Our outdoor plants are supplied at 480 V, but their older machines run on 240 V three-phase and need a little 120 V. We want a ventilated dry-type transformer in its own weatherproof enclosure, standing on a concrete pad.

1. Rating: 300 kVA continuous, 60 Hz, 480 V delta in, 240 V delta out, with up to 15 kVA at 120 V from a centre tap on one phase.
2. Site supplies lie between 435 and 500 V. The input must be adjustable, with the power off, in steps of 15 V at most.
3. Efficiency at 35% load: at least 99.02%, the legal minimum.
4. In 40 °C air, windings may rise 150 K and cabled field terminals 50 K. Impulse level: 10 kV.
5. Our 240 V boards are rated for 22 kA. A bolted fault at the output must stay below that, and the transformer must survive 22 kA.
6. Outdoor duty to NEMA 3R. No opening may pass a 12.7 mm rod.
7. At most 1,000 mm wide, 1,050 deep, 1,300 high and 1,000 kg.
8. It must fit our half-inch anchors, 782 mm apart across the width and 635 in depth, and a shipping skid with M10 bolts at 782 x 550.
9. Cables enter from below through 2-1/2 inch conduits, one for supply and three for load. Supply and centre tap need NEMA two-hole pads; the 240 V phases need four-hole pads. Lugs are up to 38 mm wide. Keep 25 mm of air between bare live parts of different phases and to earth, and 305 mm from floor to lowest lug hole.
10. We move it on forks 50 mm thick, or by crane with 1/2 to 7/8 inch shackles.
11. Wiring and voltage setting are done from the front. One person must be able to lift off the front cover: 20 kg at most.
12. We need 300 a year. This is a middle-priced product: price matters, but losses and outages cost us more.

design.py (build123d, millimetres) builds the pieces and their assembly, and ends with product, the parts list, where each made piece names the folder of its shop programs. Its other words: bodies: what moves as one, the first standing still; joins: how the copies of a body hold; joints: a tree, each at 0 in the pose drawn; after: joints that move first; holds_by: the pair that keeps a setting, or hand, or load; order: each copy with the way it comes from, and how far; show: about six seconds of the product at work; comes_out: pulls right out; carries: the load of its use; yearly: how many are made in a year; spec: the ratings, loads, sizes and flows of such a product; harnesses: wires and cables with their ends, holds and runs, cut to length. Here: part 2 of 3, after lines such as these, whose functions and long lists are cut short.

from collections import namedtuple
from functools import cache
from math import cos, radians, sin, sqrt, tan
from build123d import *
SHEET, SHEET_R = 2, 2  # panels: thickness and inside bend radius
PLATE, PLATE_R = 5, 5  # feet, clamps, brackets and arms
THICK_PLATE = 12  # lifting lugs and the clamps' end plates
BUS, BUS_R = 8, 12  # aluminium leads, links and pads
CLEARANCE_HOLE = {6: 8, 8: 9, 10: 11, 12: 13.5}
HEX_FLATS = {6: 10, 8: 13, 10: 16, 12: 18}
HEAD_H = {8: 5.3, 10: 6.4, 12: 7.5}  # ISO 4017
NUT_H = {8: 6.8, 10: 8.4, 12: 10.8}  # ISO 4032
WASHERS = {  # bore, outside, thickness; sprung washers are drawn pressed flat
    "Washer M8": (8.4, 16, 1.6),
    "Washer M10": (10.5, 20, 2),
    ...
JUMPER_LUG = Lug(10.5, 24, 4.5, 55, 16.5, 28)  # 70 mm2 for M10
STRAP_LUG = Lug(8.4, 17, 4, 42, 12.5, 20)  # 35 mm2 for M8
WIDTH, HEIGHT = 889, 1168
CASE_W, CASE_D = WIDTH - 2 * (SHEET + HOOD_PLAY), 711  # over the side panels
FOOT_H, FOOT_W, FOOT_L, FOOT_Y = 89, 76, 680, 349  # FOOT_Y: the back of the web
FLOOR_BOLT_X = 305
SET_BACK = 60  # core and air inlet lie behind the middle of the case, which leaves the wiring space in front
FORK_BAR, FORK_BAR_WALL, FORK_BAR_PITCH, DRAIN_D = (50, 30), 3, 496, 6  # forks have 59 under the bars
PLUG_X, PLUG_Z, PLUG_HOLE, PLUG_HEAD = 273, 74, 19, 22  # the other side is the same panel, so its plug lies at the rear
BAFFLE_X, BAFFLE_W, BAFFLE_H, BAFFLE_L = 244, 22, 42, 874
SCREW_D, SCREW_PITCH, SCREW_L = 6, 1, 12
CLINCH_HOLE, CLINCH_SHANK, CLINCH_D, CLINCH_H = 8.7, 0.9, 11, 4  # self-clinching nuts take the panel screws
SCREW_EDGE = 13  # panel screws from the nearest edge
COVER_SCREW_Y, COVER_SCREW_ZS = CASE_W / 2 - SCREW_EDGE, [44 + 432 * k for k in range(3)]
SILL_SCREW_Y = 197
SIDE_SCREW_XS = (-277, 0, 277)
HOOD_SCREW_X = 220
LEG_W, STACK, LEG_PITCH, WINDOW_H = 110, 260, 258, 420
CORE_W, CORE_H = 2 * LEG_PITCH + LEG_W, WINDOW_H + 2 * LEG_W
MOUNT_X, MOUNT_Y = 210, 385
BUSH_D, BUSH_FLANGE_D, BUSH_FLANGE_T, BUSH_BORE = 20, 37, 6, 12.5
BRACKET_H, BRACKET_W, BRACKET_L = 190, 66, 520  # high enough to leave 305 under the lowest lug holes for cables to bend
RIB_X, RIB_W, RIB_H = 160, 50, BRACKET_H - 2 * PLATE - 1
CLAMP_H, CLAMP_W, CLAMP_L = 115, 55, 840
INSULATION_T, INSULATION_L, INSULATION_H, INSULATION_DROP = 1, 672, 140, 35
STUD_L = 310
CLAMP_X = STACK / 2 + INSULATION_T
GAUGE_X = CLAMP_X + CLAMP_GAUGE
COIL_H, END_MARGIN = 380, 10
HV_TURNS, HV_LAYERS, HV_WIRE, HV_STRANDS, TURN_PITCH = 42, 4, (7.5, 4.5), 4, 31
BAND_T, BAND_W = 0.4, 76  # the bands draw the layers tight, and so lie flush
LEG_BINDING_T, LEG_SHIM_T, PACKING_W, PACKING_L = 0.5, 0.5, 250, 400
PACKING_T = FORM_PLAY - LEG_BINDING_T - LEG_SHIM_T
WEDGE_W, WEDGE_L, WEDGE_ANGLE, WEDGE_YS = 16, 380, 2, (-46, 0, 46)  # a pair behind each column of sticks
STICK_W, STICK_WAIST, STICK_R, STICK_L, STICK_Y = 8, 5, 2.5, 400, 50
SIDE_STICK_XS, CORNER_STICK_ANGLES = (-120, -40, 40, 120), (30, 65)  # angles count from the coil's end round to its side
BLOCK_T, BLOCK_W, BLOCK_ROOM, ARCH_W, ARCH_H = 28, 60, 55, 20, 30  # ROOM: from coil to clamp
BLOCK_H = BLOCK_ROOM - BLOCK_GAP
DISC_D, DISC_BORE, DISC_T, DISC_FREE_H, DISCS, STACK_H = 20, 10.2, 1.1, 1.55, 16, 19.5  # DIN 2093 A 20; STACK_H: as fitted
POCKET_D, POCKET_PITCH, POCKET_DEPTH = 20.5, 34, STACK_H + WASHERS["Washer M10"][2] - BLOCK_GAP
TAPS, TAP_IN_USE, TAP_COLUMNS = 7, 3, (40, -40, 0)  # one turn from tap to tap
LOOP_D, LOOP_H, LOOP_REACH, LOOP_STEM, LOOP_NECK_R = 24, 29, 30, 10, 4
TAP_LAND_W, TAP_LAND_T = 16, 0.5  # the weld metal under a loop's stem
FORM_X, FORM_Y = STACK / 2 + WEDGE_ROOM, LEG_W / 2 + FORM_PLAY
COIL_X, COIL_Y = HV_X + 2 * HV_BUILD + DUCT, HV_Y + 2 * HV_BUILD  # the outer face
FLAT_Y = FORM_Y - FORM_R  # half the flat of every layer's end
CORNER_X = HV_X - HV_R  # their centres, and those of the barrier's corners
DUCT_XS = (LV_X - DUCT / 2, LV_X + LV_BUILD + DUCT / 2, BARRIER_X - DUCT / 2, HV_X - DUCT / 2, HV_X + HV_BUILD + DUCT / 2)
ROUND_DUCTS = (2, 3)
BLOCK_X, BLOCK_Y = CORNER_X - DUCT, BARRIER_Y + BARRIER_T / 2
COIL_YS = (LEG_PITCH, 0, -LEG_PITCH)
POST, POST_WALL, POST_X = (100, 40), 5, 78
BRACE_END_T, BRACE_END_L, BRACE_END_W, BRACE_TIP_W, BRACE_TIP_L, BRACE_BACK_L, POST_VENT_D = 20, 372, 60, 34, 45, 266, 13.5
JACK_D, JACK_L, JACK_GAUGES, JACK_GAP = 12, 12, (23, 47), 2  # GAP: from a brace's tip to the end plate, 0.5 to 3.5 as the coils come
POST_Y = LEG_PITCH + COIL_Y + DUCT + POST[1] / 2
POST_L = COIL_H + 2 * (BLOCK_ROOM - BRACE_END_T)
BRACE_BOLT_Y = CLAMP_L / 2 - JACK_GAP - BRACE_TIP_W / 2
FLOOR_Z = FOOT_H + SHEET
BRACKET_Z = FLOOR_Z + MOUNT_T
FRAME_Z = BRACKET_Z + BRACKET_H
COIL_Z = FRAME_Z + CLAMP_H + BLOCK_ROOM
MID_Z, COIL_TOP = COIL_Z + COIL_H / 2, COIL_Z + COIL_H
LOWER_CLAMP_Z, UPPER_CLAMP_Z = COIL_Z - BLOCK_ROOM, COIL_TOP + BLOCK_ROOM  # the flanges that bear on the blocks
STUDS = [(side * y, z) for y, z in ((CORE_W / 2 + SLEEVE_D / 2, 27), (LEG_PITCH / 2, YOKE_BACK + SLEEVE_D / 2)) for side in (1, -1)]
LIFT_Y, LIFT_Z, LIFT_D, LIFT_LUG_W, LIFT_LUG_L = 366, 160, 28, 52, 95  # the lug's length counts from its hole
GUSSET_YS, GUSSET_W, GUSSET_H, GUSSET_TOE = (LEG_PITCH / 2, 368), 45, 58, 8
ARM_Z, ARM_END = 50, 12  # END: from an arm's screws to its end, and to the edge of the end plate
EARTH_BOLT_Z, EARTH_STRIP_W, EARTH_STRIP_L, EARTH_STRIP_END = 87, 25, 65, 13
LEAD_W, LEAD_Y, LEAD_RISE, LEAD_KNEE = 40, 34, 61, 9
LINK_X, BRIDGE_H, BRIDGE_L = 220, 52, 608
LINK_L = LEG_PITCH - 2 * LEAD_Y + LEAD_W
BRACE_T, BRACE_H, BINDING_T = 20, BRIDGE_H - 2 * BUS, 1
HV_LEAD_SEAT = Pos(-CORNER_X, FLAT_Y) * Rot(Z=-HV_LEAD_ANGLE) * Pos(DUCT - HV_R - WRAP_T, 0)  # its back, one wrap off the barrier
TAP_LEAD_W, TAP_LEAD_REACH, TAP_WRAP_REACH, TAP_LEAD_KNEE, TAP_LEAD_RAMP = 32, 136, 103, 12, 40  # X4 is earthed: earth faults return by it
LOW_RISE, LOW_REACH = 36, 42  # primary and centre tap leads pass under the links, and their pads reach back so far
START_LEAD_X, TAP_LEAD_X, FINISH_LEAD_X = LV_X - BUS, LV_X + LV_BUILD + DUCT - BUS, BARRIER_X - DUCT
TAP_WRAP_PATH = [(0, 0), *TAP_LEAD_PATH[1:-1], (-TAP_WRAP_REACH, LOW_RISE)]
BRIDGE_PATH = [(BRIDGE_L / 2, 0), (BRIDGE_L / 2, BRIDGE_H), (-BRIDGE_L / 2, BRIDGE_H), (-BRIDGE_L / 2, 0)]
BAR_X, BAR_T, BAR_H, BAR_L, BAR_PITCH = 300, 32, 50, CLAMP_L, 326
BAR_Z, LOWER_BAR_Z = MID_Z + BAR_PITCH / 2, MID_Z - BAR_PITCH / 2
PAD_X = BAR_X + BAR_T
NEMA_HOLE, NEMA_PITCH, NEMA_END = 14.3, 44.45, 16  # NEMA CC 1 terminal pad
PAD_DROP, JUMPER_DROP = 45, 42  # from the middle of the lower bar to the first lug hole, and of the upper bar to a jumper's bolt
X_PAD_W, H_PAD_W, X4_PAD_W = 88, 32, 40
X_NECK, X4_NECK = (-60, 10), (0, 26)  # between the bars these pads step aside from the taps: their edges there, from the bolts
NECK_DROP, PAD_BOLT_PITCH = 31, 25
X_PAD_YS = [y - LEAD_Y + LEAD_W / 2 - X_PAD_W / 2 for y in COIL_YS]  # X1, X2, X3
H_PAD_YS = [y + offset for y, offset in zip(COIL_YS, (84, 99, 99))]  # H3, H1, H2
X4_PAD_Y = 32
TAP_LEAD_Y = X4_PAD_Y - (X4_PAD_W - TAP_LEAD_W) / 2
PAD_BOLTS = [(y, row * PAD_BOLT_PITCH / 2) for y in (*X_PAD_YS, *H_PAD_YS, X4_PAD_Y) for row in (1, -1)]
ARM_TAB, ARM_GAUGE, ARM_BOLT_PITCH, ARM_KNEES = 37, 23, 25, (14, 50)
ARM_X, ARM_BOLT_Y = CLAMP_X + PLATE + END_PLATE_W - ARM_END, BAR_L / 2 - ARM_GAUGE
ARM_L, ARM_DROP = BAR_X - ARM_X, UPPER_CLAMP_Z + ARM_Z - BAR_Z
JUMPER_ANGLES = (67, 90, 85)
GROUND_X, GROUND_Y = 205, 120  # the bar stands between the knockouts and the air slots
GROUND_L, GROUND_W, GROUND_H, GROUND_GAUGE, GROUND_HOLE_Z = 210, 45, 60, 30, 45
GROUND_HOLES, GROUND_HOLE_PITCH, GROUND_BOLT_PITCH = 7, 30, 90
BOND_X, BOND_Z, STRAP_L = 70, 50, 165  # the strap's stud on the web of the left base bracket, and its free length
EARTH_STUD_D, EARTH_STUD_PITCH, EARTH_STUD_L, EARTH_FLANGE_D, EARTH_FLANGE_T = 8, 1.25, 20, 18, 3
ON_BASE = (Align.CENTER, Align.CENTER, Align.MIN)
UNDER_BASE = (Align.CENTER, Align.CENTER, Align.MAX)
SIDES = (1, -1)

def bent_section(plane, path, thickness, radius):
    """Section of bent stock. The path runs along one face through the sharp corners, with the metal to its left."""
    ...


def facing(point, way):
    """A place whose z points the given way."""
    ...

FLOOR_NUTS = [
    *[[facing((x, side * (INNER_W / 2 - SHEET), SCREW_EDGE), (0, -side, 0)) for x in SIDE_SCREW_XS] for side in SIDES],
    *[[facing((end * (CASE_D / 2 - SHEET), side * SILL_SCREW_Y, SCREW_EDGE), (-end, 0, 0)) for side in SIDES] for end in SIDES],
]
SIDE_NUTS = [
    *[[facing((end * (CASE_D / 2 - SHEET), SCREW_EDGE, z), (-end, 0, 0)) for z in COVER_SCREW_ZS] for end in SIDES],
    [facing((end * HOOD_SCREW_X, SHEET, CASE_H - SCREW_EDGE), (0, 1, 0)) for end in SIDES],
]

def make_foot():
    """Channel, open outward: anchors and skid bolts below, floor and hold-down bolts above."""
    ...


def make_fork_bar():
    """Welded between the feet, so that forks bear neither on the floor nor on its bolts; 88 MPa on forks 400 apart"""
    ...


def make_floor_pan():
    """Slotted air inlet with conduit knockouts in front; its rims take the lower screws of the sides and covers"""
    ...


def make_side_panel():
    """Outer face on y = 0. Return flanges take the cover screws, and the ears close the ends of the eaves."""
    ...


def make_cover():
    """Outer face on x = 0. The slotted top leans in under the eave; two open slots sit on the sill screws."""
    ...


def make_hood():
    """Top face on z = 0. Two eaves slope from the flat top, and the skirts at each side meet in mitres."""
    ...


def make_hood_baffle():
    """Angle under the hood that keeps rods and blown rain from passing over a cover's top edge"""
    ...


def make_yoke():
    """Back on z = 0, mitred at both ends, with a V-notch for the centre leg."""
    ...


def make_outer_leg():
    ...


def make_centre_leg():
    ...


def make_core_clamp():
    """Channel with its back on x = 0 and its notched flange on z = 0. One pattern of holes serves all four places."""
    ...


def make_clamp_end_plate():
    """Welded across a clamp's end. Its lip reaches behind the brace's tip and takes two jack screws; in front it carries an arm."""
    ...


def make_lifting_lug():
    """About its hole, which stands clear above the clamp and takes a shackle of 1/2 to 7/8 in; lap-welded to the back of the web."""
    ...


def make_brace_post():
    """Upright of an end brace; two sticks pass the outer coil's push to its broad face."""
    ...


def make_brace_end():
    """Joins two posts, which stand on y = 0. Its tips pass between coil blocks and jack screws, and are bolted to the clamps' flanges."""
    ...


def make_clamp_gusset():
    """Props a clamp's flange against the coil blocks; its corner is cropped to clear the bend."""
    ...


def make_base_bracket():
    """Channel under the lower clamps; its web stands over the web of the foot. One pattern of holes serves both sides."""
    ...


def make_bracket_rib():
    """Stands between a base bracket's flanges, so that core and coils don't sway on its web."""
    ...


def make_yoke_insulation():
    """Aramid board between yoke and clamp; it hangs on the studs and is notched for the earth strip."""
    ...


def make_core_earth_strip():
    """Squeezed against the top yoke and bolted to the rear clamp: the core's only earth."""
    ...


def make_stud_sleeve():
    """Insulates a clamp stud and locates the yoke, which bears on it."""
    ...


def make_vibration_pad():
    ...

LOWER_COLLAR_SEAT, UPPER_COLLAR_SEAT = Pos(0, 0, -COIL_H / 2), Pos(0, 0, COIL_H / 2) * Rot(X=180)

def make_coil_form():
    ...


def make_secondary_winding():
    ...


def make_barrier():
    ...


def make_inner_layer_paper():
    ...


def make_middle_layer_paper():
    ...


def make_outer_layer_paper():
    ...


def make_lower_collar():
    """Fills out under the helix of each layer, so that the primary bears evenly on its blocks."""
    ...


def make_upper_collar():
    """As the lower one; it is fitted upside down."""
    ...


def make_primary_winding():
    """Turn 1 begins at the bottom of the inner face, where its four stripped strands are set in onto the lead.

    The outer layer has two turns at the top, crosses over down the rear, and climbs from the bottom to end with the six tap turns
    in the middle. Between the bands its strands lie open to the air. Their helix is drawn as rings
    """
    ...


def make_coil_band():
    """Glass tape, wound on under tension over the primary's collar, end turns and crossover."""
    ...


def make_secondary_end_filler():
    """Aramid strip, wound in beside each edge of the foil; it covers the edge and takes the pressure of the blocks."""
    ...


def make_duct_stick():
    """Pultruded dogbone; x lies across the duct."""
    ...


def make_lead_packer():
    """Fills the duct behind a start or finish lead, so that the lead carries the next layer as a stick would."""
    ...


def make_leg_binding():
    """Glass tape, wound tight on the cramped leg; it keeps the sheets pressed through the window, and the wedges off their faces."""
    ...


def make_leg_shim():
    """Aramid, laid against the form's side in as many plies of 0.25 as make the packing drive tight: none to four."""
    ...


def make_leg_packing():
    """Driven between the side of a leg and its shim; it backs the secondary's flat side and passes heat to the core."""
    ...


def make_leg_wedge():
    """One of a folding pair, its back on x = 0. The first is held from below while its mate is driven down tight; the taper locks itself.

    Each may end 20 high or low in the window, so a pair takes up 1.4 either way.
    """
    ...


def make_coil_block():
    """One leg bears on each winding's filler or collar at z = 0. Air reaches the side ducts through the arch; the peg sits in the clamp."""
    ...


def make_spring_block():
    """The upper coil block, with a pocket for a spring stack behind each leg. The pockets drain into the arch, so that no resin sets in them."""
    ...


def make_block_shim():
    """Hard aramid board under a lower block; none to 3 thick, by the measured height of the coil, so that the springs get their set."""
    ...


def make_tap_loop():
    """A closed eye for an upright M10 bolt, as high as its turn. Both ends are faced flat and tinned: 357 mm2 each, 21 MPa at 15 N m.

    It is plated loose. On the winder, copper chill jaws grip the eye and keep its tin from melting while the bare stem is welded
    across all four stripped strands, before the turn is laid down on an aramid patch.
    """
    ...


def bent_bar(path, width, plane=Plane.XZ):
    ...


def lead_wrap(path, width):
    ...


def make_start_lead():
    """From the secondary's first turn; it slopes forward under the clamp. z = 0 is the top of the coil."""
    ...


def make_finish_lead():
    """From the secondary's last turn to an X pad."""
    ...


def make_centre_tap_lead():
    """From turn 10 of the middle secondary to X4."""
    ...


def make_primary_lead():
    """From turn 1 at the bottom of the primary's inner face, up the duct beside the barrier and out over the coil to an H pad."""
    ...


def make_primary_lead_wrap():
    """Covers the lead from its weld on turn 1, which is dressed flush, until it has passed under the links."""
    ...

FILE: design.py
def make_centre_tap_sleeve():
    """Braided glass sleeving, slipped over the lead's free end; it covers the lead from the top of the coil to its pad."""
    return lead_wrap(TAP_WRAP_PATH, TAP_LEAD_W)


def make_delta_link():
    """Joins one secondary's finish to the start of its neighbour."""
    with BuildPart() as link:
        Box(LEAD_W, LINK_L, BUS, align=ON_BASE)
    return link.part


def make_bridge_link():
    """Closes the secondary delta from C's finish to A's start, over the other links."""
    return bent_bar(BRIDGE_PATH, LEAD_W, Plane.YZ)


def make_link_brace():
    """Stands between the bridge and the link under it, against the force of a fault."""
    with BuildPart() as brace:
        Box(LEAD_W, BRACE_T, BRACE_H, align=ON_BASE)
    return brace.part


def make_brace_binding():
    """Glass tape round link, brace and bridge; it holds the 550 N with which a fault drives the two bars apart."""
    with BuildPart() as binding:
        with BuildSketch(Plane.XZ):
            with Locations((0, BRIDGE_H / 2)):
                RectangleRounded(LEAD_W + 2 * BINDING_T, BRIDGE_H + 2 * BINDING_T, BINDING_T)
                Rectangle(LEAD_W, BRIDGE_H, mode=Mode.SUBTRACT)
        extrude(amount=BRACE_T / 2, both=True)
    return binding.part


def pad_edge(y, neck_y, top, bottom):
    """One upright edge of a pad, from the top down; between the bars it steps over to the neck's edge at 45 degrees."""
    first, last, step = -NECK_DROP, NECK_DROP - BAR_PITCH, abs(neck_y - y)
    neck = [(y, first), (neck_y, first - step), (neck_y, last + step), (y, last)] if step else []
    return [(y, top), *neck, (y, bottom)]


def terminal_pad(width, neck, columns, lead_rise, reach, jumper=False):
    """About its two bolts in the upper bar, its back on x = 0. The top reaches back under its lead, and the foot is a NEMA pad."""
    top, first_hole = COIL_TOP + lead_rise - BUS - BAR_Z, -BAR_PITCH - PAD_DROP
    bottom = first_hole - NEMA_PITCH - NEMA_END
    with BuildPart() as pad:
        extrude(bent_section(Plane.XZ, [(0, bottom), (0, top - BUS), (reach, top - BUS)], BUS, BUS_R), width, both=True)
        with BuildSketch(Plane.YZ):
            Polygon(*pad_edge(-width / 2, neck[0], top, bottom), *reversed(pad_edge(width / 2, neck[1], top, bottom)), align=None)
        extrude(amount=reach, both=True, mode=Mode.INTERSECT)
        with BuildSketch(Plane.YZ):
            with Locations((0, 0), (0, -BAR_PITCH)), GridLocations(0, PAD_BOLT_PITCH, 1, 2):
                Circle(CLEARANCE_HOLE[8] / 2)
            with Locations((0, first_hole - NEMA_PITCH / 2)), GridLocations(NEMA_PITCH, NEMA_PITCH, columns, 2):
                Circle(NEMA_HOLE / 2)
            if jumper:
                with Locations((0, -JUMPER_DROP)):
                    Circle(CLEARANCE_HOLE[10] / 2)
        extrude(amount=-BUS, mode=Mode.SUBTRACT)
    return pad.part


def make_four_hole_pad():
    """X1 to X3."""
    return terminal_pad(X_PAD_W, X_NECK, 2, LEAD_RISE, PAD_X - LINK_X)


def make_two_hole_pad():
    """H1 to H3. The jumper has a bolt of its own below the upper bar, metal to metal."""
    return terminal_pad(H_PAD_W, (-H_PAD_W / 2, H_PAD_W / 2), 1, LOW_RISE, LOW_REACH, jumper=True)


def make_centre_tap_pad():
    """X4."""
    return terminal_pad(X4_PAD_W, X4_NECK, 1, LOW_RISE, LOW_REACH)


def make_terminal_bar():
    with BuildPart() as bar:
        with BuildSketch(Plane.YZ):
            Rectangle(BAR_L, BAR_H)
            with Locations(*PAD_BOLTS):
                Circle(CLEARANCE_HOLE[8] / 2, mode=Mode.SUBTRACT)
            with GridLocations(2 * ARM_BOLT_Y, ARM_BOLT_PITCH, 2, 2):
                Circle(CLEARANCE_HOLE[8] / 2, mode=Mode.SUBTRACT)
        extrude(amount=-BAR_T)
    return bar.part


def arm_outline():
    """An arm from the side, from its screws at the origin down to the terminal bar."""
    (short, long), half = ARM_KNEES, BAR_H / 2
    return [(ARM_END, half), (-long, half), (short - ARM_L, half - ARM_DROP), (-ARM_L, half - ARM_DROP),
            (-ARM_L, -half - ARM_DROP), (long - ARM_L, -half - ARM_DROP), (-short, -half), (ARM_END, -half)]


def make_left_arm():
    """Strap on edge, its front end turned inward for the upper bar. Upside down, it carries the other end of the lower bar."""
    path = [(ARM_END, 0), (-ARM_L, 0), (-ARM_L, -ARM_TAB)]
    with BuildPart() as arm:
        extrude(bent_section(Plane.XY, path, PLATE, PLATE_R), ARM_DROP + BAR_H, both=True)
        with BuildSketch(Plane.XZ):
            Polygon(*arm_outline(), align=None)
            with GridLocations(0, ARM_BOLT_PITCH, 1, 2):
                Circle(CLEARANCE_HOLE[8] / 2, mode=Mode.SUBTRACT)
        extrude(amount=ARM_TAB, mode=Mode.INTERSECT)
        with BuildSketch(Plane.YZ):
            with Locations((-ARM_GAUGE, -ARM_DROP)), GridLocations(0, ARM_BOLT_PITCH, 1, 2):
                Circle(CLEARANCE_HOLE[8] / 2)
        extrude(amount=-ARM_L, mode=Mode.SUBTRACT)
    return arm.part


def make_right_arm():
    with BuildPart() as arm:
        add(make_left_arm())
        mirror(about=Plane.XZ, mode=Mode.REPLACE)
    return arm.part


def make_ground_bar():
    """Copper angle on the floor for seven M8 lugs: bonding strap, X4, earth electrode, and one from each conduit."""
    with BuildPart() as bar:
        extrude(bent_section(Plane.XZ, [(-GROUND_W, 0), (0, 0), (0, GROUND_H)], PLATE, PLATE_R), GROUND_L / 2, both=True)
        with BuildSketch():
            with Locations((-GROUND_GAUGE, 0)), GridLocations(0, GROUND_BOLT_PITCH, 1, 2):
                Circle(CLEARANCE_HOLE[8] / 2)
        extrude(amount=PLATE, mode=Mode.SUBTRACT)
        with BuildSketch(Plane.YZ):
            with Locations((0, GROUND_HOLE_Z)), GridLocations(GROUND_HOLE_PITCH, 0, GROUND_HOLES, 1):
                Circle(CLEARANCE_HOLE[8] / 2)
        extrude(amount=-PLATE, mode=Mode.SUBTRACT)
    return bar.part


# ---------------------------------------------------------------- bought parts
def hexagon(size, height, base=0):
    """The chamfered hexagon of a head or nut."""
    flat = HEX_FLATS[size] / 2
    corner, top = 1.2 * flat, base + height
    edge = (corner - flat) * tan(radians(30))
    with BuildPart() as head:
        with BuildSketch(Plane.XY.offset(base)):
            RegularPolygon(flat, 6, major_radius=False)
        extrude(amount=height)
        with BuildSketch(Plane.XZ):
            Polygon((0, base), (0.97 * flat, base), (corner, base + edge), (corner, top - edge), (0.97 * flat, top), (0, top), align=None)
        revolve(axis=Axis.Z, mode=Mode.INTERSECT)
    return head.part


def make_bolt(size, length):
    with BuildPart() as bolt:
        Cylinder(size / 2, length, align=UNDER_BASE)
        chamfer(bolt.edges().sort_by(Axis.Z)[0], 0.6)
        add(hexagon(size, HEAD_H[size]))
    return bolt.part


def make_panel_screw():
    """DIN 6921; the serrated flange cuts through the powder and bonds the panel."""
    flange_d, flange_t, head_h = 14.2, 1.6, 6.6
    with BuildPart() as screw:
        Cylinder(SCREW_D / 2, SCREW_L, align=UNDER_BASE)
        chamfer(screw.edges().sort_by(Axis.Z)[0], 0.6)
        Cylinder(flange_d / 2, flange_t, align=ON_BASE)
        chamfer(screw.edges().sort_by(Axis.Z)[-1], 0.5)
        add(hexagon(SCREW_D, head_h))
    return screw.part


def make_earth_stud():
    """Welded on at z = 0; the lug lies on its flange."""
    with BuildPart() as stud:
        Cylinder(EARTH_STUD_D / 2, EARTH_FLANGE_T + EARTH_STUD_L, align=ON_BASE)
        chamfer(stud.edges().sort_by(Axis.Z)[-1], 0.6)
        Cylinder(EARTH_FLANGE_D / 2, EARTH_FLANGE_T, align=ON_BASE)
    return stud.part


def make_rod(size, length):
    with BuildPart() as rod:
        Cylinder(size / 2, length, align=UNDER_BASE)
        chamfer(rod.edges().filter_by(GeomType.CIRCLE), 0.6)
    return rod.part


def make_jack_screw():
    """ISO 4026; its top face lies on z = 0."""
    key, depth = JACK_D / 2, 4.7
    with BuildPart() as screw:
        add(make_rod(JACK_D, JACK_L))
        with BuildSketch():
            RegularPolygon(key / 2, 6, major_radius=False)
        extrude(amount=-depth, mode=Mode.SUBTRACT)
    return screw.part


def make_spring_stack():
    """Disc springs in series, as fitted; both ends bear on an outer rim. They are packed with PFPE grease, which keeps the resin from between them."""
    inner, outer, pitch, land = DISC_BORE / 2, DISC_D / 2, STACK_H / DISCS, 0.3
    with BuildPart() as stack:
        with BuildSketch(Plane.XZ):
            for k in range(DISCS):
                low, high = k * pitch, (k + 1) * pitch - DISC_T
                at_bore, at_rim = (low, high) if k % 2 else (high, low)
                under = [(inner, at_bore), (inner + land, at_bore), (outer - land, at_rim), (outer, at_rim)]
                Polygon(*under, *[(r, z + DISC_T) for r, z in reversed(under)], align=None)
        revolve(axis=Axis.Z)
    return stack.part


def make_nut(size):
    with BuildPart() as nut:
        add(hexagon(size, NUT_H[size]))
        Hole(size / 2)
    return nut.part


def make_lock_nut():
    """ISO 7040 M12; it stays where it is set when the hold-down is eased on site."""
    with BuildPart() as nut:
        add(hexagon(12, NUT_H[12]))
        with Locations((0, 0, NUT_H[12])):
            Cone(16.9 / 2, 14.4 / 2, 3.6, align=ON_BASE)
        Hole(12 / 2)
    return nut.part


def make_clinch_nut():
    with BuildPart() as nut:
        Cylinder(CLINCH_D / 2, CLINCH_H, align=ON_BASE)
        Cylinder(CLINCH_HOLE / 2, CLINCH_SHANK, align=UNDER_BASE)
        Hole(SCREW_D / 2)
    return nut.part


def make_washer(name):
    bore, outside, thickness = WASHERS[name]
    with BuildPart() as washer:
        Cylinder(outside / 2, thickness, align=ON_BASE)
        Hole(bore / 2)
    return washer.part


def make_isolating_bush():
    """Keeps a hold-down bolt off the base bracket"""
    with BuildPart() as bush:
        Cylinder(BUSH_FLANGE_D / 2, BUSH_FLANGE_T, align=ON_BASE)
        Cylinder(BUSH_D / 2, PLATE, align=UNDER_BASE)
        Hole(BUSH_BORE / 2)
    return bush.part


def make_hole_plug():
    """Head on z = 0; the barb snaps behind the sheet."""
    head, shank, barb, wall, length = PLUG_HEAD / 2, PLUG_HOLE / 2, 0.5, 1, 8
    with BuildPart() as plug:
        with BuildSketch(Plane.XZ):
            Polygon((0, 0), (shank - wall, 0), (shank - wall, -length), (shank - barb / 2, -length), (shank + barb, -SHEET),
                    (shank, -SHEET), (shank, 0), (head, 0), (head, wall / 2), (head - wall, 1.5 * wall), (0, 1.5 * wall), align=None)
        revolve(axis=Axis.Z)
    return plug.part


def make_lug(size):
    """About its hole: the palm on z = 0, the barrel along x and crimped full of conductor."""
    neck, above = size.width / 2 + 2, size.barrel_d + 1
    with BuildPart() as lug:
        with BuildSketch(Plane.YZ.offset(size.length)):
            Circle(size.barrel_d / 2, align=(Align.CENTER, Align.MIN))
        extrude(amount=size.width / 2 - size.length)
        with BuildSketch(Plane.XZ):
            Polygon((0, size.palm), (neck, size.palm), (size.length - size.barrel_l - 1, above), (0, above), align=None)
        extrude(amount=size.barrel_d, both=True, mode=Mode.SUBTRACT)
        with BuildSketch():
            SlotCenterPoint((size.width / 4, 0), (0, 0), size.width)
            Circle(size.hole / 2, mode=Mode.SUBTRACT)
        extrude(amount=size.palm)
    return lug.part


# ---------------------------------------------------------------- places
UP, DOWN, FRONT, REAR, LEFT, RIGHT = (0, 0, 1), (0, 0, -1), (-1, 0, 0), (1, 0, 0), (0, 1, 0), (0, -1, 0)


def and_opposite(*places):
    """The places, then the same places half a turn round the machine."""
    return [turn * place for turn in (Rot(), Rot(Z=180)) for place in places]


def side_sticks(y):
    return [Pos(x, y) * Rot(Z=90) for x in SIDE_STICK_XS]


def stick_places(coil_y, duct):
    """Sticks in one of a coil's five ducts. In front, the start, finish and primary leads each take the place of one."""
    taken = {0: STICK_Y, 2: -STICK_Y}.get(duct)
    row = (-STICK_Y, 0, STICK_Y)
    places = [Pos(end * DUCT_XS[duct], y) for end in SIDES for y in row if (end, y) != (-1, taken)]
    if duct in ROUND_DUCTS:
        radius = DUCT_XS[duct] - CORNER_X
        places += [place for side in SIDES for place in side_sticks(side * (FLAT_Y + radius))]
        places += [Pos(end * CORNER_X, side * FLAT_Y) * Rot(Z=end * side * angle) * Pos(end * radius, 0)
                   for end in SIDES for side in SIDES for angle in CORNER_STICK_ANGLES
                   if (duct, end, side, angle) != (3, -1, 1, CORNER_STICK_ANGLES[0])]
    return [Pos(0, coil_y, MID_Z) * place for place in places]


def tap_point(coil_y, tap):
    """Where a tap leaves the middle of its turn on the coil's front; tap 1 (504 V) is the highest, and tap 4 lies at half height."""
    return Vector(-COIL_X - TAP_LAND_T, coil_y + TAP_COLUMNS[(tap - 1) % len(TAP_COLUMNS)], MID_Z + ((TAPS + 1) / 2 - tap) * TURN_PITCH)


# In the case
FLOOR_PLACE, SIDE_PLACES = Pos(0, 0, FOOT_H), and_opposite(Pos(0, -CASE_W / 2, FOOT_H))
COVER_X = CASE_D / 2 + SHEET
COVER_SCREWS = [(side * y, z) for y, z in (*[(COVER_SCREW_Y, z) for z in COVER_SCREW_ZS], (SILL_SCREW_Y, SCREW_EDGE)) for side in SIDES]
EARTH_STUD_SEAT = Vector(-BOND_X, FOOT_Y, BRACKET_Z + BOND_Z)
BOND_ON_STUD = EARTH_STUD_SEAT - Vector(0, EARTH_FLANGE_T)
BOND_ON_BAR = Vector(-GROUND_X - PLATE, GROUND_Y + GROUND_HOLE_PITCH * (GROUND_HOLES - 1) / 2, FLOOR_Z + GROUND_HOLE_Z)
STRAP_LUG_PLACES = [Plane(BOND_ON_STUD, x_dir=FRONT, z_dir=RIGHT).location, Plane(BOND_ON_BAR, x_dir=LEFT, z_dir=FRONT).location]
CORE_PLACE = Pos(SET_BACK, 0, 0)

# On the core
STICKS = [(coil, duct, place) for coil, y in enumerate(COIL_YS, 1) for duct in range(len(DUCT_XS)) for place in stick_places(y, duct)]
# Rows of sticks from the left brace to the right one. The jack screws press them tight; aramid shims even out the wound build
SPACER_PLACES = [Pos(0, 0, MID_Z) * place for k in (3, 1, -1, -3) for place in side_sticks(k * LEG_PITCH / 2)]
FILLER_PLACES = [Pos(0, y, MID_Z + end * (COIL_H - END_MARGIN) / 2) for y in COIL_YS for end in (-1, 1)]
PACKER_PLACES = [Pos(side * BUS / 2 - DUCT_XS[duct], y + side * LEAD_Y, MID_Z) for y in COIL_YS for duct, side in ((0, 1), (2, -1))]
BAND_PLACES = [Pos(0, y, MID_Z + end * (COIL_H - BAND_W) / 2) for y in COIL_YS for end in (-1, 1)]
LEG_SHIM_PLACES, PACKING_PLACES = ([Pos(0, y + side * (FORM_Y - inset), MID_Z) for y in COIL_YS for side in SIDES]
                                   for inset in (LEG_SHIM_T / 2, LEG_SHIM_T + PACKING_T / 2))
# The held wedges lie on the forms, thick end down, and the driven ones on the legs.
WEDGE_PLACES = [Pos(0, y + offset, MID_Z) * place for seat in (Pos(-FORM_X, 0), Pos(-STACK / 2 - LEG_BINDING_T, 0) * Rot(Y=180))
                for y in COIL_YS for offset in WEDGE_YS for place in and_opposite(seat)]
BLOCK_PLACES, SPRING_BLOCK_PLACES = ([Pos(end * BLOCK_X, y + side * BLOCK_Y, z) * Rot(X=turn) for y in COIL_YS for end in SIDES for side in SIDES]
                                     for z, turn in ((COIL_Z, 0), (COIL_TOP, 180)))
POCKET_FLOORS = [place.position + Vector(0, side * POCKET_PITCH / 2, BLOCK_H - POCKET_DEPTH) for place in SPRING_BLOCK_PLACES for side in SIDES]
# Lower rear, lower front, upper rear, upper front
CLAMP_PLACES = [*and_opposite(Pos(CLAMP_X, 0, LOWER_CLAMP_Z) * Rot(X=180)), *and_opposite(Pos(CLAMP_X, 0, UPPER_CLAMP_Z))]
GUSSET_PLACES = [place * Pos(PLATE, side * y, PLATE) for place in CLAMP_PLACES for y in GUSSET_YS for side in SIDES]
END_PLATE_PLACES = [place * Pos(0, side * (CLAMP_L + THICK_PLATE) / 2, 0) for place in CLAMP_PLACES for side in SIDES]
RIB_PLACES = and_opposite(*[Pos(end * RIB_X, FOOT_Y + PLATE, BRACKET_Z + BRACKET_H / 2) for end in SIDES])
LEFT_ARM_PLACES, RIGHT_ARM_PLACES = ([Pos(-ARM_X, side * BAR_L / 2, UPPER_CLAMP_Z + ARM_Z),
                                      Pos(-ARM_X, -side * BAR_L / 2, LOWER_CLAMP_Z - ARM_Z) * Rot(X=180)] for side in SIDES)
LIFT_PLACES = [place * Pos(0, side * LIFT_Y, LIFT_Z) for place in CLAMP_PLACES[2:] for side in SIDES]
POST_PLACES = and_opposite(*[Pos(end * POST_X, POST_Y, MID_Z) for end in SIDES])
BRACE_END_PLACES = and_opposite(*[Pos(0, POST_Y, MID_Z + end * (POST_L + BRACE_END_T) / 2) for end in (-1, 1)])
LOWER_STUDS = [(y, LOWER_CLAMP_Z - z) for y, z in STUDS]
UPPER_STUDS = [(y, UPPER_CLAMP_Z + z) for y, z in STUDS]
HV_LEAD_PLACE, TAP_LEAD_PLACE = Pos(0, 0, COIL_TOP) * HV_LEAD_SEAT, Pos(-TAP_LEAD_X, TAP_LEAD_Y, COIL_TOP)
LINK_PLACE = Pos(-LINK_X - LEAD_W / 2, 0, COIL_TOP + LEAD_RISE)
DELTA_LINK_PLACES = [LINK_PLACE * Pos(0, side * LEG_PITCH / 2, 0) for side in SIDES]

# Each jumper's lug lies under its loop and points to the right. Those of A and B run on to H1 and H2; that of C turns back to H3.
# The other lug lies on the back of its pad and points down.
TAP_EYES = [tap_point(y, TAP_IN_USE) - Vector(LOOP_REACH, 0) for y in COIL_YS]
JUMPER_LUG_PLACES = [
    *[Pos(eye) * Rot(Z=180 + JUMPER_ANGLES[(TAP_IN_USE - 1) % len(TAP_COLUMNS)]) * Rot(X=180) * Pos(0, 0, LOOP_H / 2) for eye in TAP_EYES],
    *[Plane((-PAD_X, y, BAR_Z - JUMPER_DROP), x_dir=DOWN, z_dir=REAR).location for y in H_PAD_YS],
]


# ---------------------------------------------------------------- fastenings
# A fastening is a list of rows (piece, places) in the order of fitting; each copy comes on along its own z.
def pile(seats, way, *pieces, beyond=0):
    """Washers and then a nut or a bolt's head, piled the given way on each seat, or so far beyond it."""
    rows = []
    for piece in pieces:
        rows.append((piece, [facing(Vector(seat) + Vector(way) * beyond, way) for seat in seats]))
        beyond += WASHERS[piece][2] if piece in WASHERS else 0
    return rows


def bolted(seats, way, grip, size, length, under_nut, under_head=()):
    """Through bolts. The seats lie under the heads, and the way points from head to nut."""
    heads = pile(seats, -Vector(way), *(under_head or [f"Washer M{size}"]), f"Bolt M{size}x{length}")
    return [*heads, *pile(seats, way, *under_nut, f"Nut M{size}", beyond=grip)]


def studded(middles, way, grip, rod, length):
    """M12 rods about their middles, with a conical washer and a nut at each end."""
    ends = [row for end in (Vector(way), -Vector(way)) for row in pile(middles, end, *FRAME_JOINT, "Nut M12", beyond=grip / 2)]
    return [*pile(middles, way, rod, beyond=length / 2), *ends]


def clinched(panel_place, rows):
    return [("Clinch nut", [panel_place * seat for seat in row]) for row in rows]


def corners(x, y, z):
    return [(end * x, side * y, z) for end in SIDES for side in SIDES]


def hold_downs(side):
    """Bolts up through foot, floor, pad and bush."""
    below, above = ([(end * MOUNT_X, side * MOUNT_Y, z) for end in SIDES] for z in (FOOT_H - PLATE, BRACKET_Z + PLATE))
    return [*pile(above, UP, "Isolating bush"), *pile(below, DOWN, "Washer M12", "Bolt M12x55"),
            *pile(above, UP, "Large washer M12", "Lock nut M12", beyond=BUSH_FLANGE_T)]


def bracket_bolt(end, side):
    """Down through a lower clamp and a base bracket."""
    return bolted([(end * GAUGE_X, side * MOUNT_Y, FRAME_Z + PLATE)], DOWN, 2 * PLATE, 12, 30, FRAME_JOINT)


def brace_bolts(end, way):
    """Through both braces and one clamp; class 8.8 at 80 N m, steel on bare steel. The upper ones draw their clamp down on the springs."""
    seats = [Vector(end * GAUGE_X, side * BRACE_BOLT_Y, MID_Z) + Vector(way) * POST_L / 2 for side in SIDES]
    return bolted(seats, way, BRACE_END_T + PLATE, 12, 45, FRAME_JOINT)


def jack_screws(side):
    """Through the end plates onto one brace's tips. At 10 N m they press it on its sticks, before its bolts are tightened; the varnish locks them."""
    tips = [(end * (CLAMP_X + gauge), side * (CLAMP_L / 2 - JACK_GAP), MID_Z + level * (POST_L + BRACE_END_T) / 2)
            for level in SIDES for end in SIDES for gauge in JACK_GAUGES]
    return pile(tips, (0, side, 0), "Jack screw", beyond=JACK_L)


def arm_screws(side):
    """From inside, through the upper and the lower arm of one side into the end plates."""
    seats = [(-ARM_X, side * (BAR_L / 2 - PLATE), z + row * ARM_BOLT_PITCH / 2) for z in (UPPER_CLAMP_Z + ARM_Z, LOWER_CLAMP_Z - ARM_Z) for row in SIDES]
    return pile(seats, (0, -side, 0), *EARTH_JOINT, "Bolt M8x16")


def on_both_bars(x, bolts):
    return [(-x, y, level + z) for level in (BAR_Z, LOWER_BAR_Z) for y, z in bolts]


LIVE_JOINT, ON_ALUMINIUM = ("Conical washer M10",), ("Large washer M10",)  # 15 N m; keeps the pressure on as the joint heats and cools
PAD_JOINT = ("Large washer M8", "Conical washer M8")  # 9 N m, 14 MPa on the laminate
FRAME_JOINT = ("Conical washer M12",)  # stays tight under the core's hum
EARTH_JOINT = ("Toothed lock washer M8",)  # locks the nut, and bites through the coat where it lies on steel

BRACKET_BOLTS = {f"bracket bolt {n}": (end, side) for n, (end, side, _) in enumerate(corners(1, 1, 0), 1)}
CORE_FASTENINGS = {
    **{name: bracket_bolt(*corner) for name, corner in BRACKET_BOLTS.items()},
    "lower clamps": studded([(0, y, z) for y, z in LOWER_STUDS], REAR, 2 * (CLAMP_X + PLATE), "Clamp stud", STUD_L),
    "upper clamps": studded([(0, y, z) for y, z in UPPER_STUDS], REAR, 2 * (CLAMP_X + PLATE), "Clamp stud", STUD_L),
    "lower rear brace bolts": brace_bolts(1, DOWN),
    "lower front brace bolts": brace_bolts(-1, DOWN),
    "upper rear brace bolts": brace_bolts(1, UP),
    "upper front brace bolts": brace_bolts(-1, UP),
    "jack screws": [row for side in SIDES for row in jack_screws(side)],
    "springs": pile(POCKET_FLOORS, UP, "Washer M10", "Spring stack"),
    "core earth": bolted([(STACK / 2, 0, UPPER_CLAMP_Z + EARTH_BOLT_Z)], REAR, INSULATION_T + PLATE, 8, 20, EARTH_JOINT),
    "arms": [row for side in SIDES for row in arm_screws(side)],
    "terminal bars": bolted(on_both_bars(PAD_X, [(side * ARM_BOLT_Y, row * ARM_BOLT_PITCH / 2) for side in SIDES for row in SIDES]),
                            REAR, BAR_T + PLATE, 8, 50, EARTH_JOINT, ("Large washer M8",)),
    "pads": bolted(on_both_bars(PAD_X + BUS, PAD_BOLTS), REAR, BAR_T + BUS, 8, 55, PAD_JOINT),
    "jumpers on pads": bolted([(-PAD_X - BUS, y, BAR_Z - JUMPER_DROP) for y in H_PAD_YS],
                              REAR, BUS + JUMPER_LUG.palm, 10, 30, LIVE_JOINT, ON_ALUMINIUM),
    "taps": bolted([eye + Vector(0, 0, LOOP_H / 2) for eye in TAP_EYES], DOWN, LOOP_H + JUMPER_LUG.palm, 10, 50, LIVE_JOINT, ON_ALUMINIUM),
}
FASTENINGS = {
    "front cover": pile([(-COVER_X, y, FOOT_H + z) for y, z in COVER_SCREWS], FRONT, "Panel screw"),
    "rear cover": pile([(COVER_X, y, FOOT_H + z) for y, z in COVER_SCREWS], REAR, "Panel screw"),
    "hood": [row for side in SIDES
             for row in pile([(end * HOOD_SCREW_X, side * WIDTH / 2, HEIGHT - SCREW_EDGE) for end in SIDES], (0, side, 0), "Panel screw")],
    "sides": [row for side in SIDES
              for row in pile([(x, side * CASE_W / 2, FOOT_H + SCREW_EDGE) for x in SIDE_SCREW_XS], (0, side, 0), "Panel screw")],
    "Floor pan-1": clinched(FLOOR_PLACE, FLOOR_NUTS),
    "Side panel-1": clinched(SIDE_PLACES[0], SIDE_NUTS),
    "Side panel-2": clinched(SIDE_PLACES[1], SIDE_NUTS),
    "floor": bolted(corners(FLOOR_BOLT_X, MOUNT_Y, FOOT_H - PLATE), UP, PLATE + SHEET, 8, 20, EARTH_JOINT, EARTH_JOINT),
    "ground bar": bolted([(-GROUND_X - GROUND_GAUGE, GROUND_Y + side * GROUND_BOLT_PITCH / 2, FOOT_H) for side in SIDES],
                         UP, SHEET + PLATE, 8, 20, EARTH_JOINT),
    "left hold-downs": hold_downs(1),
    "right hold-downs": hold_downs(-1),
    "strap on frame": pile([BOND_ON_STUD], RIGHT, "Washer M8", *EARTH_JOINT, "Nut M8", beyond=STRAP_LUG.palm),
    "strap on bar": bolted([BOND_ON_BAR + Vector(PLATE, 0)], FRONT, PLATE + STRAP_LUG.palm, 8, 25, ("Washer M8", *EARTH_JOINT)),
    **{name: [(piece, [CORE_PLACE * place for place in places]) for piece, places in rows] for name, rows in CORE_FASTENINGS.items()},
}
ROWS = [(name, piece, places) for name, rows in FASTENINGS.items() for piece, places in rows]
BOLTS = {piece: int(piece.rpartition("x")[2]) for _, piece, _ in ROWS if piece.startswith("Bolt")}
SHANKS = {**BOLTS, "Clamp stud": STUD_L}


def fasteners(piece, shape):
    """Every copy of one fastener, through all the fastenings."""
    return [place * shape for _, kind, places in ROWS if kind == piece for place in places]


def copies(shape, places):
    return [place * shape for place in places]


def on_core(shape, places):
    return [CORE_PLACE * place * shape for place in places]


def on_each_coil(place):
    return [Pos(0, y, 0) * place for y in COIL_YS]


if __name__ == "__main__":
    assembly = Compound(children=[
        *copies(make_foot(), and_opposite(Pos(0, FOOT_Y, 0))),  # Foot
        *copies(make_fork_bar(), [Pos(SET_BACK + end * FORK_BAR_PITCH / 2, 0, FOOT_H - FORK_BAR[1] / 2) for end in SIDES]),  # Fork bar
        FLOOR_PLACE * make_floor_pan(),  # Floor pan-1
        *copies(make_side_panel(), SIDE_PLACES),  # Side panel
        *copies(make_cover(), and_opposite(Pos(-COVER_X, 0, FOOT_H))),  # Cover
        Pos(0, 0, HEIGHT) * make_hood(),  # Hood-1
        *copies(make_hood_baffle(), and_opposite(Pos(-BAFFLE_X, 0, HEIGHT - SHEET))),  # Hood baffle
        *copies(make_hole_plug(), and_opposite(facing((-PLUG_X, -CASE_W / 2, FOOT_H + PLUG_Z), RIGHT))),  # Hole plug
        Pos(-GROUND_X, GROUND_Y, FLOOR_Z) * make_ground_bar(),  # Ground bar-1
        *copies(make_vibration_pad(), [Pos(seat) for seat in corners(MOUNT_X, MOUNT_Y, FLOOR_Z)]),  # Vibration pad
        *copies(make_base_bracket(), and_opposite(Pos(0, FOOT_Y, BRACKET_Z))),  # Base bracket
        *copies(make_bracket_rib(), RIB_PLACES),  # Bracket rib
        facing(EARTH_STUD_SEAT, RIGHT) * make_earth_stud(),  # Earth stud-1
        *on_core(make_yoke(), [Pos(0, 0, MID_Z - CORE_H / 2), Pos(0, 0, MID_Z + CORE_H / 2) * Rot(X=180)]),  # Yoke
        *on_core(make_outer_leg(), and_opposite(Pos(0, LEG_PITCH, MID_Z))),  # Outer leg
        CORE_PLACE * Pos(0, 0, MID_Z) * make_centre_leg(),  # Centre leg-1
        *on_core(make_core_clamp(), CLAMP_PLACES),  # Core clamp
        *on_core(make_clamp_gusset(), GUSSET_PLACES),  # Clamp gusset
        *on_core(make_clamp_end_plate(), END_PLATE_PLACES),  # Clamp end plate
        *on_core(make_lifting_lug(), LIFT_PLACES),  # Lifting lug
        *on_core(make_brace_post(), POST_PLACES),  # Brace post
        *on_core(make_brace_end(), BRACE_END_PLACES),  # Brace end
        *on_core(make_yoke_insulation(), CLAMP_PLACES),  # Yoke insulation
        CORE_PLACE * CLAMP_PLACES[2] * Pos(0, 0, EARTH_BOLT_Z) * make_core_earth_strip(),  # Core earth strip-1
        *on_core(make_stud_sleeve(), [facing((0, y, z), REAR) for y, z in (*LOWER_STUDS, *UPPER_STUDS)]),  # Stud sleeve
        *on_core(make_coil_form(), on_each_coil(Pos(0, 0, MID_Z))),  # Coil form
        *on_core(make_secondary_winding(), on_each_coil(Pos(0, 0, MID_Z))),  # Secondary winding
        *on_core(make_barrier(), on_each_coil(Pos(0, 0, MID_Z))),  # Barrier
        *on_core(make_primary_winding(), on_each_coil(Pos(0, 0, MID_Z))),  # Primary winding
        *on_core(make_secondary_end_filler(), FILLER_PLACES),  # Secondary end filler
        *on_core(make_inner_layer_paper(), on_each_coil(Pos(0, 0, MID_Z))),  # Inner layer paper
        *on_core(make_middle_layer_paper(), on_each_coil(Pos(0, 0, MID_Z))),  # Middle layer paper
        *on_core(make_outer_layer_paper(), on_each_coil(Pos(0, 0, MID_Z))),  # Outer layer paper
        *on_core(make_lower_collar(), on_each_coil(Pos(0, 0, MID_Z) * LOWER_COLLAR_SEAT)),  # Lower collar
        *on_core(make_upper_collar(), on_each_coil(Pos(0, 0, MID_Z) * UPPER_COLLAR_SEAT)),  # Upper collar
        *on_core(make_coil_band(), BAND_PLACES),  # Coil band
        *on_core(make_duct_stick(), [*[place for _, _, place in STICKS], *SPACER_PLACES]),  # Duct stick
        *on_core(make_lead_packer(), PACKER_PLACES),  # Lead packer
        *on_core(make_leg_binding(), on_each_coil(Pos(0, 0, MID_Z))),  # Leg binding
        *on_core(make_leg_shim(), LEG_SHIM_PLACES),  # Leg shim
        *on_core(make_leg_packing(), PACKING_PLACES),  # Leg packing
        *on_core(make_leg_wedge(), WEDGE_PLACES),  # Leg wedge
        *on_core(make_coil_block(), BLOCK_PLACES),  # Coil block
        *on_core(make_block_shim(), [place * Pos(0, 0, -BLOCK_ROOM) for place in BLOCK_PLACES]),  # Block shim
        *on_core(make_spring_block(), SPRING_BLOCK_PLACES),  # Spring block
        *on_core(make_tap_loop(), [Pos(tap_point(y, tap)) for y in COIL_YS for tap in range(1, TAPS + 1)]),  # Tap loop
        *on_core(make_start_lead(), on_each_coil(Pos(-START_LEAD_X, LEAD_Y, COIL_TOP))),  # Start lead
        *on_core(make_finish_lead(), on_each_coil(Pos(-FINISH_LEAD_X, -LEAD_Y, COIL_TOP))),  # Finish lead
        CORE_PLACE * TAP_LEAD_PLACE * make_centre_tap_lead(),  # Centre tap lead-1
        CORE_PLACE * TAP_LEAD_PLACE * make_centre_tap_sleeve(),  # Centre tap sleeve-1
        *on_core(make_primary_lead(), on_each_coil(HV_LEAD_PLACE)),  # Primary lead
        *on_core(make_primary_lead_wrap(), on_each_coil(HV_LEAD_PLACE)),  # Primary lead wrap
        *on_core(make_delta_link(), DELTA_LINK_PLACES),  # Delta link
        *on_core(make_link_brace(), [place * Pos(0, 0, BUS) for place in DELTA_LINK_PLACES]),  # Link brace
        *on_core(make_brace_binding(), DELTA_LINK_PLACES),  # Brace binding
        CORE_PLACE * LINK_PLACE * make_bridge_link(),  # Bridge link-1
        *on_core(make_left_arm(), LEFT_ARM_PLACES),  # Left arm
        *on_core(make_right_arm(), RIGHT_ARM_PLACES),  # Right arm
        *on_core(make_terminal_bar(), [Pos(-BAR_X, 0, z) for z in (BAR_Z, LOWER_BAR_Z)]),  # Terminal bar
        *on_core(make_four_hole_pad(), [Pos(-PAD_X, y, BAR_Z) for y in X_PAD_YS]),  # Four hole pad
        *on_core(make_two_hole_pad(), [Pos(-PAD_X, y, BAR_Z) for y in H_PAD_YS]),  # Two hole pad
        CORE_PLACE * Pos(-PAD_X, X4_PAD_Y, BAR_Z) * make_centre_tap_pad(),  # Centre tap pad-1
        *on_core(make_lug(JUMPER_LUG), JUMPER_LUG_PLACES),  # Jumper lug
        *copies(make_lug(STRAP_LUG), STRAP_LUG_PLACES),  # Strap lug
        *fasteners("Panel screw", make_panel_screw()),  # Panel screw
        *fasteners("Clinch nut", make_clinch_nut()),  # Clinch nut
        *fasteners("Clamp stud", make_rod(12, STUD_L)),  # Clamp stud
        *fasteners("Jack screw", make_jack_screw()),  # Jack screw
        *fasteners("Spring stack", make_spring_stack()),  # Spring stack
        *fasteners("Bolt M8x16", make_bolt(8, 16)),  # Bolt M8x16
        *fasteners("Bolt M8x20", make_bolt(8, 20)),  # Bolt M8x20
        *fasteners("Bolt M8x25", make_bolt(8, 25)),  # Bolt M8x25
        *fasteners("Bolt M8x50", make_bolt(8, 50)),  # Bolt M8x50
        *fasteners("Bolt M8x55", make_bolt(8, 55)),  # Bolt M8x55
        *fasteners("Bolt M10x30", make_bolt(10, 30)),  # Bolt M10x30
        *fasteners("Bolt M10x50", make_bolt(10, 50)),  # Bolt M10x50
        *fasteners("Bolt M12x30", make_bolt(12, 30)),  # Bolt M12x30
        *fasteners("Bolt M12x45", make_bolt(12, 45)),  # Bolt M12x45
        *fasteners("Bolt M12x55", make_bolt(12, 55)),  # Bolt M12x55
        *fasteners("Nut M8", make_nut(8)),  # Nut M8
        *fasteners("Nut M10", make_nut(10)),  # Nut M10
        *fasteners("Nut M12", make_nut(12)),  # Nut M12
        *fasteners("Lock nut M12", make_lock_nut()),  # Lock nut M12
        *fasteners("Washer M8", make_washer("Washer M8")),  # Washer M8
        *fasteners("Washer M10", make_washer("Washer M10")),  # Washer M10
        *fasteners("Washer M12", make_washer("Washer M12")),  # Washer M12
        *fasteners("Large washer M8", make_washer("Large washer M8")),  # Large washer M8
        *fasteners("Large washer M10", make_washer("Large washer M10")),  # Large washer M10
        *fasteners("Large washer M12", make_washer("Large washer M12")),  # Large washer M12
        *fasteners("Toothed lock washer M8", make_washer("Toothed lock washer M8")),  # Toothed lock washer M8
        *fasteners("Conical washer M8", make_washer("Conical washer M8")),  # Conical washer M8
        *fasteners("Conical washer M10", make_washer("Conical washer M10")),  # Conical washer M10
        *fasteners("Conical washer M12", make_washer("Conical washer M12")),  # Conical washer M12
        *fasteners("Isolating bush", make_isolating_bush()),  # Isolating bush
    ])


# ---------------------------------------------------------------- joins and order of assembly
def named(piece, *numbers):
    return [f"{piece}-{number}" for number in numbers]


def batch(piece, count, which=1):
    """The first, second or a later batch of so many copies."""
    return named(piece, *range((which - 1) * count + 1, which * count + 1))


def put(names, way, travel):
    return {"put": names, "from": list(way), "travel": travel}


def wound(names):
    return {"put": names, "in_place": "wound"}


def fasten(fastening, mouth=None, thread=25, depth=150):
    """The steps that fit one fastening. Nuts and washers go on over so much thread; in a channel or gap they come in by its mouth."""
    steps, used = [], {}
    for name, piece, places in ROWS:
        before = used.get(piece, 0)
        used[piece] = before + len(places)
        if name == fastening:
            names = named(piece, *range(before + 1, used[piece] + 1))
            way = [round(part) for part in Plane(places[0]).z_dir]
            travel = SHANKS[piece] + 2 if piece in SHANKS else thread
            steps.append({"put": names, "path": [Vector(way) * travel, Vector(mouth) * depth]} if mouth else put(names, way, travel))
    return steps


def fitted(fastening):
    return [copy for step in fasten(fastening) for copy in step["put"]]


def with_nuts(panel):
    """A panel as it leaves the insertion press."""
    return {"group": f"{panel} with nuts", "steps": [{"put": [panel]}, *fasten(panel)]}


def welded_clamp(n):
    """A clamp as it leaves the welder; the upper ones carry the lifting lugs."""
    mouth, back, *ends = (REAR, FRONT, LEFT, RIGHT) if n % 2 else (FRONT, REAR, RIGHT, LEFT)
    plates = [put([plate], way, 30) for plate, way in zip(batch("Clamp end plate", 2, n), ends if n > 2 else reversed(ends))]
    lugs = [put(batch("Lifting lug", 2, n - 2), back, 30)] if n > 2 else []
    return {"group": f"clamp {n}", "steps": [{"put": named("Core clamp", n)}, *plates, put(batch("Clamp gusset", 4, n), mouth, 60), *lugs]}


def welded_bracket(n, mouth, *more):
    return {"group": f"bracket {n}", "steps": [{"put": named("Base bracket", n)}, put(batch("Bracket rib", 2, n), mouth, 70), *more]}


def welded_brace(n):
    """An end brace, welded in a jig that holds its four holes."""
    lower, upper = batch("Brace end", 2, n)
    return {"group": f"brace {n}", "steps": [{"put": [lower]}, put(batch("Brace post", 2, n), UP, 30), put([upper], UP, 30)]}


def fasten_braces(level):
    """The nuts come in by the mouths of the clamps."""
    return [step for bolts, mouth in ((f"{level} rear brace bolts", REAR), (f"{level} front brace bolts", FRONT))
            for step in (*fasten(bolts)[:2], *fasten(bolts, mouth)[2:])]


def sleeves(n, way):
    """The outer two come from the sides, past the tips of the yoke's sheets."""
    left, right, *inner = batch("Stud sleeve", 4, n)
    return [put([left], LEFT, 130), put([right], RIGHT, 130), put(inner, way, 100)]


def sticks(coil, duct):
    return [f"Duct stick-{number}" for number, stick in enumerate(STICKS, 1) if stick[:2] == (coil, duct)]


def spacers(row):
    """The sticks of one row outside the coils, 0 to 3 from the left."""
    count = len(SIDE_STICK_XS)
    return named("Duct stick", *[len(STICKS) + row * count + k + 1 for k in range(count)])


LEGS = ("Outer leg-1", "Centre leg-1", "Outer leg-2")
COLLARS, LAYER_PAPERS = ("Lower collar", "Upper collar"), ("Inner layer paper", "Middle layer paper", "Outer layer paper")
PADS = [*batch("Four hole pad", 3), *batch("Two hole pad", 3), "Centre tap pad-1"]


def coil_joins(n):
    """The welds are TIG."""
    form, secondary, barrier, primary = (f"{piece}-{n}" for piece in ("Coil form", "Secondary winding", "Barrier", "Primary winding"))
    binding, fillers, collars = f"Leg binding-{n}", batch("Secondary end filler", 2, n), [f"{piece}-{n}" for piece in COLLARS]
    held, driven = [*batch("Leg wedge", 6, n), *batch("Leg shim", 2, n)], [*batch("Leg wedge", 6, n + 3), *batch("Leg packing", 2, n)]
    beds = ((0, form), (1, secondary), (2, secondary), (2, barrier), (3, barrier), (3, primary), (4, primary))
    return [
        [secondary, form, "glue"],
        *[[stick, layer, "glue"] for duct, layer in beds for stick in sticks(n, duct)],
        *[[stick, primary, "glue"] for stick in (*spacers(n - 1), *spacers(n))],
        *[[packer, layer, "glue"] for packer, layer in zip(batch("Lead packer", 2, n), (form, barrier))],
        [binding, LEGS[n - 1], "glue"],
        *[[piece, form, "glue"] for piece in held],
        *[[piece, face, "glue"] for piece, mate in zip(driven, held) for face in (mate, binding)],
        *[[filler, secondary, "glue"] for filler in fillers],
        *[[piece, primary, "glue"] for piece in (*collars, *batch("Coil band", 2, n))],
        *[[f"{paper}-{n}", primary, "glue"] for paper in LAYER_PAPERS],
        *[[block, ring, "glue"] for piece, *rings in zip(("Coil block", "Spring block"), fillers, collars)
          for block in batch(piece, 4, n) for ring in rings],
        *[[LEGS[n - 1], yoke, "glue"] for yoke in batch("Yoke", 2)],
        [f"Primary lead wrap-{n}", f"Primary lead-{n}", "glue"],
        *[[loop, primary, "weld"] for loop in batch("Tap loop", TAPS, n)],
        [f"Start lead-{n}", secondary, "weld"],
        [f"Finish lead-{n}", secondary, "weld"],
        [f"Primary lead-{n}", primary, "weld"],
        [f"Four hole pad-{n}", f"Finish lead-{n}", "weld"],
        [f"Two hole pad-{n}", f"Primary lead-{n}", "weld"],
    ]
